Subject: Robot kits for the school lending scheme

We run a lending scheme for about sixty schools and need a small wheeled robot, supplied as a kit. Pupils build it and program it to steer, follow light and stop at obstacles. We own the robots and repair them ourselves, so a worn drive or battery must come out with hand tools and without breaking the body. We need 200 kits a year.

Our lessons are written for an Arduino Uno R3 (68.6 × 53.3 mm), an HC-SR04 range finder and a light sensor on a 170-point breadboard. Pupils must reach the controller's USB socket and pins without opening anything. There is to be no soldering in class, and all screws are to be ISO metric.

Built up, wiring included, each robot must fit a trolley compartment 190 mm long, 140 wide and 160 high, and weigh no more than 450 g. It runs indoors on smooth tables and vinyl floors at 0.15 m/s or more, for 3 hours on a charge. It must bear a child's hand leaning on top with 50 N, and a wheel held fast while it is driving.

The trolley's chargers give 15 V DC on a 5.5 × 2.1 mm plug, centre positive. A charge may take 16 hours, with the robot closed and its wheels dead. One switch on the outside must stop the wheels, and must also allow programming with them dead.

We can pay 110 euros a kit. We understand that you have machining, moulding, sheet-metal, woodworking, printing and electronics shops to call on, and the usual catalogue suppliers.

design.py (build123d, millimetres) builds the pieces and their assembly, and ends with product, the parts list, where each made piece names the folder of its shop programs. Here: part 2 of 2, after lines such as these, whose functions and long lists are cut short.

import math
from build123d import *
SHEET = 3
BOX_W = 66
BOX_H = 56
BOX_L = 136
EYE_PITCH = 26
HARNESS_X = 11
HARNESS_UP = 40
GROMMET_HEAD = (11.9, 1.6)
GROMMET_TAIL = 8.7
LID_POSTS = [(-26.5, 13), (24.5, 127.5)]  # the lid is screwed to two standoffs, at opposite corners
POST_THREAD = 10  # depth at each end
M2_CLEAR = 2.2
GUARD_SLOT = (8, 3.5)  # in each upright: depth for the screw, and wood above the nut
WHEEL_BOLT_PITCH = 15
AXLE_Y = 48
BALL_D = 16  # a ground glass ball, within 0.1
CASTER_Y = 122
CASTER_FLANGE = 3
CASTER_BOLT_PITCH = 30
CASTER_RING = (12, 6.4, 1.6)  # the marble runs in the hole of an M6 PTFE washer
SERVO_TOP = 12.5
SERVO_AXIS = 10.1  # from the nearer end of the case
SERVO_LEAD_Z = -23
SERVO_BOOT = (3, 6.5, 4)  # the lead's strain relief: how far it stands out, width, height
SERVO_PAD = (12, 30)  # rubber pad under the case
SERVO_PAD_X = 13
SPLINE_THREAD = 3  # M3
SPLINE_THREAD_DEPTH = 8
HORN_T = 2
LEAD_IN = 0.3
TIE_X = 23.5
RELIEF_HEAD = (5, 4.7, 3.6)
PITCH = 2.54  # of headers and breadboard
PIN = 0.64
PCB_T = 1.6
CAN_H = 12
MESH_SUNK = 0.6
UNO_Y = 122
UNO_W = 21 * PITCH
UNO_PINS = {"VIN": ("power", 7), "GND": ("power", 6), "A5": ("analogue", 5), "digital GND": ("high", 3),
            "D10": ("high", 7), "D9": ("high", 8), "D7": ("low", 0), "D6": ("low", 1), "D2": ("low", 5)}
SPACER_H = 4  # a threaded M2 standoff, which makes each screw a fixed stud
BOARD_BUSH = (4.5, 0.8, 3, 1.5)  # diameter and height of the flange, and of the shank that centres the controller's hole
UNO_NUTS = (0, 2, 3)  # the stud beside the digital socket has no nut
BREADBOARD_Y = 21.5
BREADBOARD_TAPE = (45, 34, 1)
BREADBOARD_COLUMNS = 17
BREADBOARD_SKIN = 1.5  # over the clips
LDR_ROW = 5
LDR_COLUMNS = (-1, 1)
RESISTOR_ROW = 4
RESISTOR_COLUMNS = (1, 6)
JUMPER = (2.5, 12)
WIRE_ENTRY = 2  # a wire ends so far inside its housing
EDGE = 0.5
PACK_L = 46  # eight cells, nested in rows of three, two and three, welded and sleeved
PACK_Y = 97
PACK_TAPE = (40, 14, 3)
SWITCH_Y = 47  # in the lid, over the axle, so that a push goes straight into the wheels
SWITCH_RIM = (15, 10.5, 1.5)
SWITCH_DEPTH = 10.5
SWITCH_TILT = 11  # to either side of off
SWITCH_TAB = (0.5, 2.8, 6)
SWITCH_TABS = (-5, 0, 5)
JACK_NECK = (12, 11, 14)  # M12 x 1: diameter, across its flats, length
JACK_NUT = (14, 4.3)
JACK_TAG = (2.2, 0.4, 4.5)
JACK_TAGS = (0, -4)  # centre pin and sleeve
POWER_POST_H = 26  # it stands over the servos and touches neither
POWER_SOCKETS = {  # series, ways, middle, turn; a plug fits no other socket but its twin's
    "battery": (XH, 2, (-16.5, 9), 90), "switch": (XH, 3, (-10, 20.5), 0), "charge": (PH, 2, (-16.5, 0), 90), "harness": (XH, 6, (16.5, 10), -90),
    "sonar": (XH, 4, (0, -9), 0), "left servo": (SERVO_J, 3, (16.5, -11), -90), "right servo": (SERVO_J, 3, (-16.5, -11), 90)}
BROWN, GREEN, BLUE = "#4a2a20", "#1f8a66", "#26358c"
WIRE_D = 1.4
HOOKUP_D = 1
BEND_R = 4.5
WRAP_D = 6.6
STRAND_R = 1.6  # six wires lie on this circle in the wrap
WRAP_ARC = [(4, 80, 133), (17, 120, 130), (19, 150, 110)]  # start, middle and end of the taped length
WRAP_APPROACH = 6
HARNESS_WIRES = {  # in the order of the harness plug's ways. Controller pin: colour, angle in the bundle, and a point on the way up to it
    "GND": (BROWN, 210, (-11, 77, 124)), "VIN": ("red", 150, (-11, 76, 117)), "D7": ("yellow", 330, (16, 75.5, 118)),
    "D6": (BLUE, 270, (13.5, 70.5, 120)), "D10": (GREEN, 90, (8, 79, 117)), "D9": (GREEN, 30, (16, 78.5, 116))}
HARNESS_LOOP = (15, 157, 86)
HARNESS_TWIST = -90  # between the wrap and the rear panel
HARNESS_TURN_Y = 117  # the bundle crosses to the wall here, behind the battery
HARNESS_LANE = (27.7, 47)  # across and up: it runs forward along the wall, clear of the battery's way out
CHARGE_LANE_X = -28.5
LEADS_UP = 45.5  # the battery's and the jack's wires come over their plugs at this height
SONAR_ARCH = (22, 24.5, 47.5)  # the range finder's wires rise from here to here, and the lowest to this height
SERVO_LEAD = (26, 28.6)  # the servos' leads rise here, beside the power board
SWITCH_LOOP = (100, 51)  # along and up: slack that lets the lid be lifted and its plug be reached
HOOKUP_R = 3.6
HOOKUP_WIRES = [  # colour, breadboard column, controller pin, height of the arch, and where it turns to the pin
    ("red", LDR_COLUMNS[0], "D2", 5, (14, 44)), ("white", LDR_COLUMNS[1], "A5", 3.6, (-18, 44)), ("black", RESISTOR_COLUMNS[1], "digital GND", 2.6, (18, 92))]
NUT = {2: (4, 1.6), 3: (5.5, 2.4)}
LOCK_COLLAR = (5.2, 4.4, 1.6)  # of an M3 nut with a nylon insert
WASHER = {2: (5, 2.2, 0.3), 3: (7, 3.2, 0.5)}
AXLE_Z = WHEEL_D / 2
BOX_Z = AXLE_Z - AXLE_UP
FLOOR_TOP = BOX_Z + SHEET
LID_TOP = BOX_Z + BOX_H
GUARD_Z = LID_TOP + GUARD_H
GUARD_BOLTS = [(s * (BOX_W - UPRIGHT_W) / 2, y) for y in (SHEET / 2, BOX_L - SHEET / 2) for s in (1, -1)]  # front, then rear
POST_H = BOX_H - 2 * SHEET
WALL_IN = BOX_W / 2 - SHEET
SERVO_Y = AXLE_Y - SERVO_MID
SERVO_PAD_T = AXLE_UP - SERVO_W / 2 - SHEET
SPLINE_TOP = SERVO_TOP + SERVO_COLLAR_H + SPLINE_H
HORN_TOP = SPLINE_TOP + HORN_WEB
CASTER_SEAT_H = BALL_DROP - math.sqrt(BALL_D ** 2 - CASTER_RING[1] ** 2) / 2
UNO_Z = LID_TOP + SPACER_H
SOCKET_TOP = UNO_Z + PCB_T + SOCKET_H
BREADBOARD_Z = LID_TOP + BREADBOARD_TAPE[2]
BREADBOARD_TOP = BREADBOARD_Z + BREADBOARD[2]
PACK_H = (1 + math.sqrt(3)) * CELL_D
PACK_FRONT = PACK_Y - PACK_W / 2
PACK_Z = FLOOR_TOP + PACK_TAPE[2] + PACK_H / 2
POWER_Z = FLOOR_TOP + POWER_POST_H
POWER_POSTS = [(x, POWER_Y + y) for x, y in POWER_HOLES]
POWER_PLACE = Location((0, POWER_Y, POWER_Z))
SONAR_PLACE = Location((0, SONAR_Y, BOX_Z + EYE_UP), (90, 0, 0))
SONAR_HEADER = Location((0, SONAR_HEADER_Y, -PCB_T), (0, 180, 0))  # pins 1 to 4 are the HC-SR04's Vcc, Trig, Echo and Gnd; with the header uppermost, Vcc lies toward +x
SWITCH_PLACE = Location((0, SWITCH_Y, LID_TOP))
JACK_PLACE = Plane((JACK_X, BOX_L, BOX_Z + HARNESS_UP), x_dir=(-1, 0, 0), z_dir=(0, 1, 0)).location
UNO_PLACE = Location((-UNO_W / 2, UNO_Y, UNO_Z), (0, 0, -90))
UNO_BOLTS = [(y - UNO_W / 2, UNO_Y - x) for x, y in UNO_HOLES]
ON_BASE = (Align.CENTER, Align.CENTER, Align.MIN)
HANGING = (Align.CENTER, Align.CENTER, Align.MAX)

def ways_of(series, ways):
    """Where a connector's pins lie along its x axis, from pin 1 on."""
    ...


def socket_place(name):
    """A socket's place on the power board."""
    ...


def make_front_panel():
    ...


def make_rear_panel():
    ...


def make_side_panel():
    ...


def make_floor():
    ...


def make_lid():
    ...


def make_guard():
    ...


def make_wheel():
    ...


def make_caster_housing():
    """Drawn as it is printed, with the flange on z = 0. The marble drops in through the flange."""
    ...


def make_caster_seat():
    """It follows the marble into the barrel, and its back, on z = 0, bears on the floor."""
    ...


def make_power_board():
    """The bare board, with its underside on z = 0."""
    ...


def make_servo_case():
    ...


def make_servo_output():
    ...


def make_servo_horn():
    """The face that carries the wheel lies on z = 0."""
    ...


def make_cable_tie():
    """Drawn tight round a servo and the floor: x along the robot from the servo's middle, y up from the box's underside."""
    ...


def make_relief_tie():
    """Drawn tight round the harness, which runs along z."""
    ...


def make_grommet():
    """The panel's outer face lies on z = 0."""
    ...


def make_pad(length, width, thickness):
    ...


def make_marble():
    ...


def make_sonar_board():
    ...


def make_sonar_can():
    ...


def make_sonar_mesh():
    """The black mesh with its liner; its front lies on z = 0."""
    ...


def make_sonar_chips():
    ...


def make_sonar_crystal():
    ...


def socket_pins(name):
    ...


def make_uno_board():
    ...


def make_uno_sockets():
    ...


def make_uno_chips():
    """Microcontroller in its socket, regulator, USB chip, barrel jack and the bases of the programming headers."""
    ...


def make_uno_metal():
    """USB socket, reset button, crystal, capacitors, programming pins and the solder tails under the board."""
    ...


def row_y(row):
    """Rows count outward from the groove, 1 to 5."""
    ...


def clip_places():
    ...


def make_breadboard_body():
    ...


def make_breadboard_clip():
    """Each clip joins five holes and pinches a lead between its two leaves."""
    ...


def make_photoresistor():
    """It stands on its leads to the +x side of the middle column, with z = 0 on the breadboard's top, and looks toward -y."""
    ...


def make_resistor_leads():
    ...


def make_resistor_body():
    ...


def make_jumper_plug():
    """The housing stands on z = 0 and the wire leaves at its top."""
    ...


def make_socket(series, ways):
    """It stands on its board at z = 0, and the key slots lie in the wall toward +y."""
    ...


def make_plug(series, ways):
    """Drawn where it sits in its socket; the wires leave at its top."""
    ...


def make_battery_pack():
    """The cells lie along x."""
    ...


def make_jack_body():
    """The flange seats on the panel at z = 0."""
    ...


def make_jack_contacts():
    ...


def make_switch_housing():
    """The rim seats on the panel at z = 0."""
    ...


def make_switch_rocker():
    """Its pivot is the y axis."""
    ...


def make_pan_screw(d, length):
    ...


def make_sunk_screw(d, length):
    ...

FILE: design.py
def make_nut(d):
    flats, height = NUT[d]
    with BuildPart() as nut:
        Cylinder(0.58 * flats, height, align=ON_BASE)
        chamfer(nut.edges().filter_by(GeomType.CIRCLE), 0.07 * flats)
        with BuildSketch():
            RegularPolygon(flats / 2, 6, major_radius=False)
            Circle(d / 2, mode=Mode.SUBTRACT)
        extrude(amount=height, mode=Mode.INTERSECT)
    return nut.part


def make_lock_nut():
    foot, top, height = LOCK_COLLAR
    plain = make_nut(3)
    with BuildPart() as nut:
        add(plain)
        with Locations((0, 0, NUT[3][1])):
            Cone(foot / 2, top / 2, height, align=ON_BASE)
        Hole(3 / 2)
    return nut.part


def make_post(d, flats, height):
    """A hexagon with a thread in from each end."""
    with BuildPart() as post:
        with BuildSketch():
            RegularPolygon(flats / 2, 6, major_radius=False, rotation=90)
        extrude(amount=height)
        with Locations((0, 0, 0), (0, 0, height)):
            Cylinder(d / 2, 2 * POST_THREAD, mode=Mode.SUBTRACT)
    return post.part


def make_board_bush():
    """The flange's underside lies on z = 0."""
    flange_d, flange_h, shank_d, shank_h = BOARD_BUSH
    with BuildPart() as bush:
        Cylinder(flange_d / 2, flange_h, align=ON_BASE)
        Cylinder(shank_d / 2, shank_h, align=HANGING)
        chamfer(bush.faces().sort_by(Axis.Z)[0].edges(), LEAD_IN)
        Hole(M2_CLEAR / 2)
    return bush.part


def make_ring(outside, bore, height):
    with BuildPart() as ring:
        with BuildSketch():
            Circle(outside / 2)
            Circle(bore / 2, mode=Mode.SUBTRACT)
        extrude(amount=height)
    return ring.part


# Wiring

def uno_pin(name, above=0):
    socket, number = UNO_PINS[name]
    x, y = socket_pins(socket)[number]
    return Vector(y - UNO_W / 2, UNO_Y - x, SOCKET_TOP + above)


def breadboard_hole(column, row):
    return Vector(column * PITCH, BREADBOARD_Y - row_y(row), BREADBOARD_TOP)


def plug_ends(name, place=None):
    """The ends of the wires in a plug on the power board, or in its twin at another place, from pin 1 on."""
    series, ways, _, _ = POWER_SOCKETS[name]
    return [((place or POWER_PLACE * socket_place(name)) * Pos(x, 0, series[-1] - WIRE_ENTRY)).position for x in ways_of(series, ways)]


def into(end, z):
    """The last corners of a wire that comes over its plug at the height z."""
    return (end.X, end.Y, z), end


def laid(*corners, radius=BEND_R):
    """Points and headings of a wire that runs straight from corner to corner, and round each."""
    corners = [Vector(corner) for corner in corners]
    ways = [(b - a).normalized() for a, b in zip(corners, corners[1:])]
    points = [(corners[0], ways[0])]
    for corner, before, after in zip(corners[1:], ways, ways[1:]):
        half = math.radians(before.get_angle(after)) / 2
        reach = max(radius * math.tan(half), radius / 2)
        middle = corner + (after - before).normalized() * reach * math.tan(half / 2)
        points += [(corner - before * reach, before), (middle, (before + after).normalized()), (corner + after * reach, after)]
    points.append((corners[-1], ways[-1]))
    return [point for k, point in enumerate(points) if k == 0 or (point[0] - points[k - 1][0]).length > EDGE]


def strand(origin, heading, angle):
    """Where one of the six wires lies in the bundle."""
    heading = Vector(heading).normalized()
    section = Plane(origin, x_dir=Vector(1, 0, 0) - heading * heading.X, z_dir=heading)
    return section.from_local_coords(Vector(STRAND_R, 0).rotate(Axis.Z, angle)), heading


def harness_wire(pin, end):
    """From a plug on the controller, through the wrap and the grommet, and along the wall to its end in the harness plug."""
    colour, angle, via = HARNESS_WIRES[pin]
    up = Vector(0, 0, 1)
    wrapped = [strand(at, heading, angle) for at, heading in wrap_stations()]
    mouth, heading = wrapped[0]
    off, _ = strand((0, 0, 0), (0, -1, 0), angle + HARNESS_TWIST)
    entry = Vector(HARNESS_X, BOX_L + GROMMET_HEAD[1], BOX_Z + HARNESS_UP) + off
    x, y, z = HARNESS_LANE[0] + off.X, HARNESS_TURN_Y + off.X, BOX_Z + HARNESS_LANE[1] + off.Z
    return cable(colour, [(uno_pin(pin, JUMPER[1] - WIRE_ENTRY), up), (uno_pin(pin, JUMPER[1]), up), *laid(via, mouth - heading * WRAP_APPROACH, mouth), *wrapped[1:],
                          strand(HARNESS_LOOP, -up, angle + HARNESS_TWIST / 2),
                          *laid(entry, (entry.X, y, entry.Z), (x, y, entry.Z), (x, PACK_FRONT, z), (x, end.Y, z), *into(end, z))])


def wrap_stations(count=4):
    arc = Edge.make_three_point_arc(*WRAP_ARC)
    return [(arc @ (k / count), arc % (k / count)) for k in range(count + 1)]


def cable(colour, points, d=WIRE_D):
    return {"d": d, "finish": f"{colour} plastic", "through": [["chassis", [round(v, 2) for v in at], [round(v, 3) for v in way]] for at, way in points]}


def wiring():
    cables = [harness_wire(pin, end) for pin, end in zip(HARNESS_WIRES, plug_ends("harness"))]
    cables.append(cable("black", wrap_stations(), WRAP_D))
    for k, (colour, battery_end, charge_end, tag) in enumerate(zip(("red", "black"), plug_ends("battery"), plug_ends("charge"), JACK_TAGS)):
        z = BOX_Z + LEADS_UP + (1 - k) * WIRE_D
        start = Vector(WIRE_ENTRY - PACK_L / 2, PACK_Y + (0.5 - k) * WIRE_D, PACK_Z + PACK_H / 2 - WIRE_ENTRY)
        cables.append(cable(colour, laid(start, (start.X, start.Y, z), *into(battery_end, z))))
        start = (JACK_PLACE * Pos(JACK_TAG[0] / 2, tag, -JACK_NECK[2] - JACK_TAG[2] / 2)).position
        cables.append(cable(colour, laid(start, (CHARGE_LANE_X, start.Y, start.Z), (CHARGE_LANE_X, PACK_FRONT, z), (CHARGE_LANE_X, charge_end.Y, z), *into(charge_end, z))))
    for colour, tab, end in zip(("orange", "red", "yellow"), SWITCH_TABS, plug_ends("switch")):
        start = (SWITCH_PLACE * Pos(tab, SWITCH_TAB[1] / 2, WIRE_D - SWITCH_DEPTH - SWITCH_TAB[2])).position
        y, z = SWITCH_LOOP[0], BOX_Z + SWITCH_LOOP[1]
        cables.append(cable(colour, laid(start, (tab, y, start.Z), (tab, y, z), *into(end, z))))
    for k, (colour, start, end) in enumerate(zip(("red", "yellow", BLUE, BROWN), plug_ends("sonar", SONAR_PLACE * SONAR_HEADER), plug_ends("sonar"))):
        foot, crest, z = *SONAR_ARCH[:2], BOX_Z + SONAR_ARCH[2] + k * WIRE_D  # the lead joins like pins, and makes a half twist on its way
        cables.append(cable(colour, laid(start, (start.X, foot, start.Z), (start.X, crest, z), *into(end, z))))
    for side, name in ((1, "left servo"), (-1, "right servo")):
        for core, colour, end in zip((side, 0, -side), ("orange", "red", BROWN), plug_ends(name)):
            start = Vector(side * (BOX_W / 2 + SERVO_LEAD_Z), AXLE_Y - SERVO_AXIS - SERVO_BOOT[0] + WIRE_ENTRY, AXLE_Z + core * WIRE_D)
            x, y, z = side * SERVO_LEAD[0], SERVO_LEAD[1] + core * WIRE_D, end.Z + WIRE_ENTRY + BEND_R
            cables.append(cable(colour, laid(start, (start.X, y, start.Z), (x, y, start.Z), (x, end.Y, z), *into(end, z))))
    for colour, column, pin, arch, turn in HOOKUP_WIRES:
        start = breadboard_hole(column, 1)
        corners = start - Vector(0, 0, BREADBOARD_SKIN), start + Vector(0, 0, arch), (*turn, SOCKET_TOP + arch), uno_pin(pin, arch), uno_pin(pin, -PIN)
        cables.append(cable(colour, laid(*corners, radius=HOOKUP_R), HOOKUP_D))
    return cables


if __name__ == "__main__":
    side_panel, wheel = make_side_panel(), make_wheel()
    servo_case, servo_output, servo_horn, cable_tie = make_servo_case(), make_servo_output(), make_servo_horn(), make_cable_tie()
    sonar_can, sonar_mesh, clip = make_sonar_can(), make_sonar_mesh(), make_breadboard_clip()
    jumper_plug, servo_pad, board_bush = make_jumper_plug(), make_pad(*SERVO_PAD, SERVO_PAD_T), make_board_bush()
    socket = {name: make_socket(series, ways) for name, (series, ways, _, _) in POWER_SOCKETS.items()}
    plug = {name: make_plug(series, ways) for name, (series, ways, _, _) in POWER_SOCKETS.items()}
    lid_post, power_post, spacer = make_post(3, NUT[3][0], POST_H), make_post(3, NUT[3][0], POWER_POST_H), make_post(2, NUT[2][0], SPACER_H)
    lid_screw, power_screw = make_sunk_screw(3, 10), make_pan_screw(3, 8)
    wheel_screw, horn_screw, board_screw, caster_screw = make_pan_screw(2, 8), make_pan_screw(3, 8), make_pan_screw(2, 20), make_sunk_screw(3, 12)
    m2_nut, m3_nut, lock_nut, m2_washer, m3_washer = make_nut(2), make_nut(3), make_lock_nut(), make_ring(*WASHER[2]), make_ring(*WASHER[3])

    sides = (1, -1)  # left, right
    middle_z = BOX_Z + BOX_H / 2
    drives = [Plane((s * BOX_W / 2, AXLE_Y, AXLE_Z), x_dir=(0, -1, 0), z_dir=(s, 0, 0)).location for s in sides]
    hubs = [drive * Pos(0, 0, HORN_TOP) for drive in drives]
    wheel_bolts = [hub * Pos(s * WHEEL_BOLT_PITCH / 2, 0) for hub in hubs for s in sides]
    caster = Location((0, CASTER_Y, BOX_Z), (180, 0, 0))
    sonar = SONAR_PLACE
    on_board = {name: POWER_PLACE * socket_place(name) for name in POWER_SOCKETS}
    servos = ("left servo", "right servo")
    nutted = [UNO_BOLTS[k] for k in UNO_NUTS]
    grommet = Location((HARNESS_X, BOX_L, BOX_Z + HARNESS_UP), (-90, 0, 0))
    breadboard = Location((0, BREADBOARD_Y, BREADBOARD_Z))
    resistor = Location(breadboard_hole(sum(RESISTOR_COLUMNS) / 2, RESISTOR_ROW))

    assembly = Compound(children=[
        Location((0, BOX_L / 2, BOX_Z)) * make_floor(),  # Floor-1
        *[Plane((s * (WALL_IN + SHEET / 2) - SHEET / 2, BOX_L / 2, middle_z), x_dir=(0, 1, 0), z_dir=(1, 0, 0)).location * side_panel for s in sides],  # Side panel
        Location((0, SHEET, middle_z), (90, 0, 0)) * make_front_panel(),  # Front panel-1
        Location((0, BOX_L, middle_z), (90, 0, 0)) * make_rear_panel(),  # Rear panel-1
        Location((0, BOX_L / 2, LID_TOP - SHEET)) * make_lid(),  # Lid-1
        *[Location((x, y, FLOOR_TOP)) * lid_post for x, y in LID_POSTS],  # Lid post
        *[Location((x, y, BOX_Z), (180, 0, 0)) * lid_screw for x, y in LID_POSTS + POWER_POSTS],  # Post screw
        *[Location((x, y, LID_TOP)) * lid_screw for x, y in LID_POSTS],  # Lid screw
        Location((0, BOX_L / 2, GUARD_Z)) * make_guard(),  # Guard-1
        *[Location((x, y, GUARD_Z + SHEET)) * lid_screw for x, y in GUARD_BOLTS],  # Guard screw
        *[Location((x, y, GUARD_Z - GUARD_SLOT[1] - NUT[3][1]), (0, 0, 90)) * m3_nut for x, y in GUARD_BOLTS],  # Guard nut
        *[hub * wheel for hub in hubs],  # Wheel
        caster * make_caster_housing(),  # Caster housing-1
        caster * make_caster_seat(),  # Caster seat-1
        caster * Pos(0, 0, CASTER_SEAT_H - CASTER_RING[2]) * make_ring(*CASTER_RING),  # Caster ring-1
        Location((0, CASTER_Y, BALL_D / 2)) * make_marble(),  # Marble-1
        *[caster * Pos(s * CASTER_BOLT_PITCH / 2, 0, CASTER_FLANGE) * caster_screw for s in sides],  # Caster screw
        *[Location((s * CASTER_BOLT_PITCH / 2, CASTER_Y, FLOOR_TOP)) * m3_washer for s in sides],  # Caster washer
        *[Location((s * CASTER_BOLT_PITCH / 2, CASTER_Y, FLOOR_TOP + WASHER[3][2])) * lock_nut for s in sides],  # Caster nut
        *[Location((s * SERVO_PAD_X, SERVO_Y, FLOOR_TOP)) * servo_pad for s in sides],  # Servo pad
        *[drive * servo_case for drive in drives],  # Servo case
        *[drive * servo_output for drive in drives],  # Servo output
        *[hub * servo_horn for hub in hubs],  # Servo horn
        *[hub * horn_screw for hub in hubs],  # Horn screw
        *[bolt * Location((0, 0, -HORN_T), (180, 0, 0)) * wheel_screw for bolt in wheel_bolts],  # Wheel screw
        *[bolt * Location((0, 0, SHEET), (0, 0, 30)) * m2_nut for bolt in wheel_bolts],  # Wheel nut
        *[Plane((s * TIE_X, SERVO_Y, BOX_Z), x_dir=(0, 1, 0), z_dir=(1, 0, 0)).location * cable_tie for s in sides],  # Cable tie
        sonar * make_sonar_board(),  # Sonar board-1
        *[sonar * Pos(s * EYE_PITCH / 2, 0) * sonar_can for s in sides],  # Sonar can
        *[sonar * Pos(s * EYE_PITCH / 2, 0, CAN_H - MESH_SUNK) * sonar_mesh for s in sides],  # Sonar mesh
        sonar * make_sonar_chips(),  # Sonar chips-1
        sonar * make_sonar_crystal(),  # Sonar crystal-1
        sonar * SONAR_HEADER * socket["sonar"],  # Sonar header-1
        UNO_PLACE * make_uno_board(),  # Uno board-1
        UNO_PLACE * make_uno_sockets(),  # Uno sockets-1
        UNO_PLACE * make_uno_chips(),  # Uno chips-1
        UNO_PLACE * make_uno_metal(),  # Uno metal parts-1
        *[Location((x, y, LID_TOP - SHEET - WASHER[2][2]), (180, 0, 0)) * board_screw for x, y in UNO_BOLTS],  # Board screw
        *[Location((x, y, LID_TOP - SHEET), (180, 0, 0)) * m2_washer for x, y in UNO_BOLTS],  # Board washer
        *[Location((x, y, LID_TOP)) * spacer for x, y in UNO_BOLTS],  # Board spacer
        *[Location((x, y, UNO_Z + PCB_T)) * board_bush for x, y in nutted],  # Board bush
        *[Location((x, y, UNO_Z + PCB_T + BOARD_BUSH[1])) * m2_nut for x, y in nutted],  # Board nut
        Location((0, BREADBOARD_Y, LID_TOP)) * make_pad(*BREADBOARD_TAPE),  # Breadboard tape-1
        breadboard * make_breadboard_body(),  # Breadboard body-1
        *[breadboard * place * clip for place in clip_places().local_locations],  # Breadboard clip
        Location(breadboard_hole(0, LDR_ROW)) * make_photoresistor(),  # Photoresistor-1
        resistor * make_resistor_body(),  # Resistor body-1
        resistor * make_resistor_leads(),  # Resistor leads-1
        *[Location(uno_pin(pin), (0, 0, 90)) * jumper_plug for pin in HARNESS_WIRES],  # Jumper plug
        *[Location((x, y, FLOOR_TOP)) * power_post for x, y in POWER_POSTS],  # Power post
        POWER_PLACE * make_power_board(),  # Power board-1
        *[Location((x, y, POWER_Z + PCB_T)) * power_screw for x, y in POWER_POSTS],  # Power screw
        on_board["battery"] * socket["battery"],  # Battery socket-1
        on_board["battery"] * plug["battery"],  # Battery plug-1
        on_board["switch"] * socket["switch"],  # Switch socket-1
        on_board["switch"] * plug["switch"],  # Switch plug-1
        on_board["charge"] * socket["charge"],  # Charge socket-1
        on_board["charge"] * plug["charge"],  # Charge plug-1
        on_board["harness"] * socket["harness"],  # Harness socket-1
        on_board["harness"] * plug["harness"],  # Harness plug-1
        on_board["sonar"] * socket["sonar"],  # Sonar socket-1
        *[place * plug["sonar"] for place in (on_board["sonar"], sonar * SONAR_HEADER)],  # Sonar plug
        *[on_board[name] * socket[name] for name in servos],  # Servo socket
        *[on_board[name] * plug[name] for name in servos],  # Servo plug
        Location((0, PACK_Y, FLOOR_TOP)) * make_pad(*PACK_TAPE),  # Hook-and-loop tape-1
        Location((0, PACK_Y, PACK_Z)) * make_battery_pack(),  # Battery pack-1
        grommet * make_grommet(),  # Grommet-1
        grommet * Location((0, 0, -GROMMET_TAIL - RELIEF_HEAD[1] / 2), (180, 0, 0)) * make_relief_tie(),  # Relief tie-1
        JACK_PLACE * make_jack_body(),  # Jack body-1
        JACK_PLACE * make_jack_contacts(),  # Jack contacts-1
        JACK_PLACE * Pos(0, 0, -SHEET - JACK_NUT[1]) * make_post(JACK_NECK[0], *JACK_NUT),  # Jack nut-1
        SWITCH_PLACE * make_switch_housing(),  # Switch housing-1
        SWITCH_PLACE * Pos(0, 0, SWITCH_RIM[2] / 2) * make_switch_rocker(),  # Switch rocker-1
    ])

    def copies(name, *numbers):
        return [f"{name}-{n}" for n in numbers]

    def put(names, way, travel):
        return {"put": names, "from": way, "travel": travel}

    def bought(name, material, finish, grams, **more):
        return {"bought": name, "material": material, "finish": finish, "grams": grams, **more}

    def plywood(folder):
        return {"folder": folder, "material": "plywood", "finish": "plywood"}

    def thread(d, pitch, start, end, male=False):
        return {"male": male, "d": d, "pitch": pitch, "from": [0, 0, start], "to": [0, 0, end]}

    def nylon_post(height, grams):
        return bought(f"hexagon standoff M3 x {height}, female-female, 5.5 across flats, nylon", "pa66", "black plastic", grams,
                      threads=[thread(3, 0.5, end, abs(end - POST_THREAD)) for end in (0, height)])

    def connector(name, kind, grams):
        return {f"{name} socket": bought(f"keyed board header {kind}, upright", "pa66", "white plastic", grams),
                f"{name} plug": bought(f"keyed crimp plug {kind}", "pa66", "white plastic", grams)}

    def wheel_steps(n, s):
        bolts = (2 * n - 1, 2 * n)
        return [{"group": f"wheel {n}", "steps": [{"put": [f"Servo horn-{n}"]}, put([f"Wheel-{n}"], [s, 0, 0], 10),
                                                  put(copies("Wheel screw", *bolts), [-s, 0, 0], 12), put(copies("Wheel nut", *bolts), [s, 0, 0], 8)]},
                put([f"@wheel {n}"], [s, 0, 0], 20), put([f"Horn screw-{n}"], [s, 0, 0], 15)]

    UP, DOWN, FRONT, REAR = [0, 0, 1], [0, 0, -1], [0, -1, 0], [0, 1, 0]
    SERVO = "hobby servo standard 42 g, turns on and on, 0.4 N m, 50 rpm, 4.8 to 6 V, 1 A"
    SONAR = "ultrasonic sensor module HC-SR04, version with a keyed 4-way XH header on its back, 5 V 15 mA"
    UNO = "Arduino Uno R3 controller board, 7 to 12 V at VIN, 50 mA"
    MINI_BOARD = "solderless breadboard with spring clips, 170 points, self-adhesive"
    TEN_K = "resistor 10 kOhm 0.25 W"
    STUD = "pan head screw M2 x 20 with captive washer, ISO 10644"
    JACK = "DC barrel socket, panel 5.5 x 2.1, M12, 24 V 1 A, with leads"
    SWITCH = "rectangular rocker switch 15 x 10.5, on-off-on, for panels to 3 mm, 1-pole, 3 A, with leads"
    STALL_TORQUE, SERVO_RPM = 0.4, 50
    walls = ["Side panel-1", "Side panel-2", "Front panel-1", "Rear panel-1"]
    numbered_sides = list(enumerate(sides, 1))
    board_plugs = [f"{name} plug-1" for name in ("Servo", "Sonar", "Harness", "Charge", "Battery", "Switch")] + ["Servo plug-2"]
    board_sockets = [name.replace("plug", "socket") for name in board_plugs]

    product = {
        "name": "L3LL educational robot",
        "yearly": 200,
        "pieces": {
            "Floor": plywood("floor"),
            "Side panel": plywood("side_panel"),
            "Front panel": plywood("front_panel"),
            "Rear panel": plywood("rear_panel"),
            "Lid": plywood("lid"),
            "Guard": plywood("guard"),
            "Wheel": plywood("wheel"),
            "Caster housing": {"folder": "caster_housing", "material": "PETG", "finish": "black plastic"},
            "Caster seat": {"folder": "caster_seat", "material": "PETG", "finish": "black plastic"},
            "Power board": {"folder": "power_board", "material": "FR4", "finish": "green plastic"},
            "Marble": bought("ground glass ball 16 mm, within 0.1", "glass", "#161c30 plastic", 5.4),
            "Caster ring": bought("ptfe washer M6, 6.4 x 12 x 1.6", "ptfe", "white plastic", 0.28),
            "Lid post": nylon_post(POST_H, 1.3),
            "Post screw": {"bought": "ISO10642 M3x10"},
            "Lid screw": {"bought": "ISO10642 M3x10"},
            "Guard screw": {"bought": "ISO10642 M3x10"},
            "Guard nut": {"bought": "ISO4032 M3"},
            "Caster screw": {"bought": "ISO10642 M3x12"},
            "Caster washer": {"bought": "ISO7089 M3"},
            "Caster nut": {"bought": "ISO10511 M3"},
            "Servo pad": bought("self-adhesive rubber pad 30 x 12 x 3", "rubber", "black rubber", 1),
            "Servo case": bought(SERVO, "pa6, glass-filled", "black plastic", 40.8),
            "Servo output": bought(SERVO, "pa6, glass-filled", "white plastic", 1.2,
                                   threads=[thread(SPLINE_THREAD, 0.5, SPLINE_TOP, SPLINE_TOP - SPLINE_THREAD_DEPTH)]),
            "Servo horn": bought("double-arm horn 38 mm for a 25-tooth spline", "pa6, glass-filled", "black plastic", 1.2),
            "Horn screw": {"bought": "ISO7045 M3x8"},
            "Wheel screw": {"bought": "ISO7045 M2x8"},
            "Wheel nut": {"bought": "ISO4032 M2"},  # set with a drop of threadlocker
            "Cable tie": bought("cable tie 3.6 x 200 with a head 5.5 high, nylon, 180 N", "pa66", "black plastic", 0.8, flexible=True),
            "Sonar board": bought(SONAR, "FR4", "#1c4f9c plastic", 2.8),
            "Sonar can": bought(SONAR, "aluminium", "aluminium", 2),
            "Sonar mesh": bought(SONAR, "pa6", "black plastic", 0.1),
            "Sonar chips": bought(SONAR, "epoxy", "black plastic", 0.7),
            "Sonar crystal": bought(SONAR, "brass", "nickel", 0.5),
            "Sonar header": bought(SONAR, "pa66", "white plastic", 0.35),
            "Uno board": bought(UNO, "FR4", "#12707c plastic", 11),
            "Uno sockets": bought(UNO, "pa66", "black plastic", 2.5),
            "Uno chips": bought(UNO, "epoxy", "black plastic", 6),
            "Uno metal parts": bought(UNO, "brass", "nickel", 5.5),
            "Board screw": bought(STUD, "steel", "zinc steel", 0.55, threads=[thread(2, 0.4, 0, -20, male=True)]),
            "Board washer": bought(STUD, "steel", "zinc steel", 0.04),
            "Board spacer": bought("hexagon standoff M2 x 4, threaded through, 4 across flats, nylon", "pa66", "black plastic", 0.05, threads=[thread(2, 0.4, 0, SPACER_H)]),
            "Board bush": bought("shoulder washer M2, flange 4.5 x 0.8, shank 3 x 1.5, nylon", "pa66", "black plastic", 0.02),
            "Board nut": {"bought": "ISO4032 M2"},  # set with a drop of threadlocker
            "Breadboard tape": bought(MINI_BOARD, "foam", "white plastic", 0.3),
            "Breadboard body": bought(MINI_BOARD, "ABS", "black plastic", 6),
            "Breadboard clip": bought(MINI_BOARD, "phosphor bronze", "nickel", 0.2, flexible=True),
            "Photoresistor": bought("photoresistor GL5528, 5 mm", "ceramic", "#c4a48e plastic", 0.2),
            "Resistor body": bought(TEN_K, "ceramic", "#3f8fc4 paint", 0.15),
            "Resistor leads": bought(TEN_K, "copper", "nickel", 0.03),
            "Jumper plug": bought("jumper wire plug, 1 pin, 2.54 mm, 3 A", "pa66", "black plastic", 0.15),
            "Power post": nylon_post(POWER_POST_H, 0.7),
            "Power screw": {"bought": "ISO7045 M3x8"},
            **connector("Battery", "JST XH, 2 ways, 3 A", 0.2),
            **connector("Switch", "JST XH, 3 ways, 3 A", 0.3),
            **connector("Sonar", "JST XH, 4 ways, 3 A", 0.35),
            **connector("Harness", "JST XH, 6 ways, 3 A", 0.5),
            **connector("Charge", "JST PH, 2 ways, 2 A", 0.1),
            **connector("Servo", "J type, 3 ways, 2.54 mm, 3 A", 0.4),
            "Hook-and-loop tape": bought("self-adhesive hook-and-loop tape 40 x 14", "pa6", "black plastic", 0.6),
            "Battery pack": bought("battery pack of 8 AAA NiMH cells, welded and sleeved, 9.6 V 900 mAh, with leads", "steel", "#3c8c46 plastic", 100),
            "Jack body": bought(JACK, "pa6, glass-filled", "black plastic", 2, threads=[thread(JACK_NECK[0], 1, -JACK_NECK[2], 0, male=True)]),
            "Jack contacts": bought(JACK, "brass, nickel-plated", "nickel", 0.4),
            "Jack nut": bought("thin panel nut M12 x 1, 14 across flats", "brass, nickel-plated", "nickel", 2.1, threads=[thread(JACK_NECK[0], 1, 0, JACK_NUT[1])]),
            "Grommet": bought("snap-in cable bushing for a 9.5 mm hole, bore 6.4, panels to 3.2 mm, nylon", "pa66", "black plastic", 0.5),
            "Relief tie": bought("cable tie 2.5 x 100, nylon, 80 N", "pa66", "black plastic", 0.15, flexible=True),
            "Switch housing": bought(SWITCH, "pa66", "black plastic", 1.3),
            "Switch rocker": bought(SWITCH, "pa66", "black plastic", 0.3),
        },
        "bodies": {
            "chassis": ["Floor-1"],
            **{name: [*(f"{piece}-{n}" for piece in ("Wheel", "Servo output", "Servo horn", "Horn screw")),
                      *copies("Wheel screw", 2 * n - 1, 2 * n), *copies("Wheel nut", 2 * n - 1, 2 * n)] for n, name in ((1, "left wheel"), (2, "right wheel"))},
            "marble": ["Marble-1"],
            "rocker": ["Switch rocker-1"],
        },
        "joins": [
            *[["Floor-1", wall, "glue"] for wall in walls],
            *[[nut, wall, "glue"] for wall, numbers in (("Front panel-1", (1, 2)), ("Rear panel-1", (3, 4))) for nut in copies("Guard nut", *numbers)],  # they stay when the guard comes off
            *[[side, end, "glue"] for side in walls[:2] for end in walls[2:]],
            *[join for n in (1, 2) for join in (
                [f"Servo pad-{n}", "Floor-1", "glue"],
                [f"Cable tie-{n}", f"Servo case-{n}", "tie"], [f"Cable tie-{n}", "Floor-1", "tie"],  # a ratchet strap, which draws the servo onto sill and pad
                [f"Servo horn-{n}", f"Servo output-{n}", "press"],  # a spline, pushed on by hand and held by the centre screw
                [f"Sonar can-{n}", "Front panel-1", "glue"])],  # hot glue, which lets go when warmed
            *[["Hook-and-loop tape-1", part, "glue"] for part in ("Floor-1", "Battery pack-1")],
            *[[name, "Power board-1", "solder"] for name in board_sockets],
            *[[name, mate, "press"] for name, mate in zip(board_plugs, board_sockets)],
            ["Sonar plug-2", "Sonar header-1", "press"],
            *[[name, "Uno sockets-1", "press"] for name in copies("Jumper plug", *range(1, 7))],
            ["Breadboard tape-1", "Lid-1", "glue"],
            *[[part, f"Breadboard clip-{BREADBOARD_COLUMNS + 2 * column}", "clamp"]
              for part, columns in (("Photoresistor-1", LDR_COLUMNS), ("Resistor leads-1", RESISTOR_COLUMNS)) for column in columns],
            ["Grommet-1", "Rear panel-1", "snap"],
            ["Switch housing-1", "Lid-1", "snap"],
            ["Uno chips-1", "Uno board-1", "solder"],
        ],
        "joints": [
            *[{"name": name, "type": "hinge", "on": "chassis", "moves": name, "at": [s * (BOX_W / 2 + SERVO_TOP), AXLE_Y, AXLE_Z], "axis": [1, 0, 0]}
              for name, s in (("left wheel", 1), ("right wheel", -1))],
            {"name": "caster", "type": "ball", "on": "chassis", "moves": "marble", "at": [0, CASTER_Y, BALL_D / 2], "axis": [0, 0, 1]},  # lifted, the marble drops 0.7 onto the lip
            {"name": "switch", "type": "hinge", "on": "chassis", "moves": "rocker", "at": [0, SWITCH_Y, LID_TOP + SWITCH_RIM[2] / 2],
             "axis": [0, -1, 0], "range": [-SWITCH_TILT, SWITCH_TILT], "holds_by": ["Switch housing-1", "Switch rocker-1"]},  # by the sprung detent inside it
        ],
        "drives": [{"joint": name, "by": [f"Servo case-{n}", f"Servo output-{n}"], "rated": round(STALL_TORQUE / 3, 2), "peak": STALL_TORQUE,
                    "speed": 6 * SERVO_RPM, "brake": False}
                   for n, name in ((1, "left wheel"), (2, "right wheel"))],
        "rolls": {"along": FRONT, "wheels": [["left wheel", "Wheel-1"], ["right wheel", "Wheel-2"], ["caster.lean", "Marble-1"]]},  # it also steers, and the marble rolls every way
        # Every lead inside the box ends in a keyed plug on the power board. All wires are 0.25 mm2, 4 A
        # Battery: 9.6 V (8.0 to 11.6), 900 mAh; 0.27 A running and 1.4 A with both servos stalled. Pack -> main resettable fuse (holds 1.5 A, trips at 3 A) -> rocker switch (3 A).
        # The rocker is off in the middle; one way it feeds controller and range finder only, for programming; the other way the drives too. It is their stop.
        # Drive rail: 5 V, 3 A, from a step-down converter that limits its own current. Each servo, 1 A at stall, has its own resettable fuse on the board (holds 0.3 A, trips at 0.6 A) and its own driver; pulses from D9 (left) and D10 (right) by the green wires.
        # Controller rail: 70 mA from the pack, through a 3 A diode and its own resettable fuse (0.5 A); 9.1 V running, 6.8 V with an empty pack and both servos stalled; red to VIN and brown to GND.
        # With VIN fed the Uno regulates its own 5 V and parts it from USB; the diode keeps USB and the Uno's jack from the pack and the drives.
        # Range finder: 5 V, 15 mA, from a low-dropout regulator on the controller rail; trigger by the yellow wire from D7, echo by the blue wire to D6. Each of the four signals has 1 k in series.
        # Charging, with the lid on: a 15 V plug-in supply at the jack -> 41 Ohm -> diode -> main fuse -> pack; 0.09 A for 14 hours, which NiMH cells bear without a cut-off.
        # While the charger is in, a transistor holds the drives' converter off, wherever the rocker stands.
        # Light sensor, 0.3 mA: red from D2, held high, white from the divider's middle to A5, black from the resistor to GND.
        "cables": wiring(),
        "order": [
            {"put": ["Floor-1"]},

            # The caster is stacked upside down, on the seat's back
            {"group": "caster", "steps": [{"put": ["Caster seat-1"]}, put(["Caster ring-1"], DOWN, 5), put(["Marble-1"], DOWN, 10), put(["Caster housing-1"], DOWN, 25)]},
            put(["@caster"], DOWN, 10),
            put(copies("Caster screw", 1, 2), DOWN, 25),
            put(copies("Caster washer", 1, 2), UP, 10),
            put(copies("Caster nut", 1, 2), UP, 10),
            put(copies("Servo pad", 1, 2), UP, 10),
            put(["Hook-and-loop tape-1"], UP, 10),
            *[step for n, s in numbered_sides for step in (put([f"Side panel-{n}"], [s, 0, 0], 10), put([f"Servo case-{n}", f"Servo output-{n}"], [s, 0, 0], 35))],
            {"put": copies("Cable tie", 1, 2), "in_place": "threaded"},
            put(copies("Lid post", 1, 2), UP, 55),
            put(copies("Power post", 1, 2, 3), UP, 55),
            put(copies("Post screw", 1, 2, 3, 4, 5), DOWN, 15),
            {"group": "power", "steps": [{"put": ["Power board-1"]}, put(board_sockets, UP, 10)]},  # the kit brings it soldered
            put(["@power"], UP, 35),
            put(copies("Power screw", 1, 2, 3), UP, 35),
            {"group": "face", "steps": [{"put": ["Front panel-1"]},
                                        put(["Sonar board-1", "Sonar can-1", "Sonar can-2", "Sonar mesh-1", "Sonar mesh-2", "Sonar chips-1", "Sonar crystal-1", "Sonar header-1"], REAR, 15),
                                        put(["Sonar plug-2"], REAR, 10),
                                        put(copies("Guard nut", 1, 2), FRONT, 8)]},
            put(["@face"], FRONT, 25),
            {"group": "tail", "steps": [{"put": ["Rear panel-1"]}, put(["Jack body-1", "Jack contacts-1"], REAR, 25), put(["Jack nut-1"], FRONT, 20), put(["Grommet-1"], REAR, 12),
                                        put(copies("Guard nut", 3, 4), REAR, 8)]},
            put(["@tail"], REAR, 25),
            {"put": ["Relief tie-1"], "in_place": "tied"},  # its head meets the grommet, so that a pull doesn't reach the plugs
            put(["Battery pack-1"], UP, 55),
            put([name for name in board_plugs if name != "Switch plug-1"], UP, 30),
            # Each screw is tightened into its standoff before the controller goes on. The nut beside the barrel jack is run down from the board's open edge.
            {"group": "lid", "steps": [{"put": ["Lid-1"]},
                                       *[step for n in (1, 2, 3, 4) for step in (put([f"Board screw-{n}", f"Board washer-{n}"], DOWN, 25), put([f"Board spacer-{n}"], UP, 20))],
                                       put(["Switch housing-1", "Switch rocker-1"], UP, 20),
                                       put(["Uno board-1", "Uno sockets-1", "Uno chips-1", "Uno metal parts-1"], UP, 20),
                                       put(copies("Board bush", 1, 2, 3), UP, 15), put(copies("Board nut", 1, 2, 3), UP, 15),
                                       put(["Breadboard tape-1", "Breadboard body-1", *copies("Breadboard clip", *range(1, 2 * BREADBOARD_COLUMNS + 1))], UP, 10),
                                       put(["Photoresistor-1"], UP, 10), put(["Resistor body-1", "Resistor leads-1"], UP, 15)]},
            put(["Switch plug-1"], UP, 30),  # it has gone through the lid's cut-out ahead of the switch, and is put in with the lid held over the box
            put(["@lid"], UP, 90),  # from above the uprights
            put(copies("Lid screw", 1, 2), UP, 15),
            *[step for n, s in numbered_sides for step in wheel_steps(n, s)],
            *[put([name], UP, 10) for name in copies("Jumper plug", *range(1, 7))],
            put(["Guard-1"], UP, 20),
            put(copies("Guard screw", 1, 2, 3, 4), UP, 15),
        ],
        "show": [
            {"move": {"switch": SWITCH_TILT}, "seconds": 0.5},
            {"move": {"roll": 240}, "seconds": 2},
            {"move": {"roll": 240}, "seconds": 0.5},
            {"move": {"roll": 70}, "seconds": 1.5},
            {"move": {"roll": 240}, "seconds": 1.5},
        ],
        "spec": {
            "grams": 375,
            "volts": 9.6,  # of the pack; the drives run on 5 V
            "run_hours": 3,
            "loads": [{"on": "Guard-1", "newtons": 50, "way": DOWN},  # a child's hand
                      *[{"joint": name, "newton_metres": STALL_TORQUE} for name in ("left wheel", "right wheel")]],
        },
    }
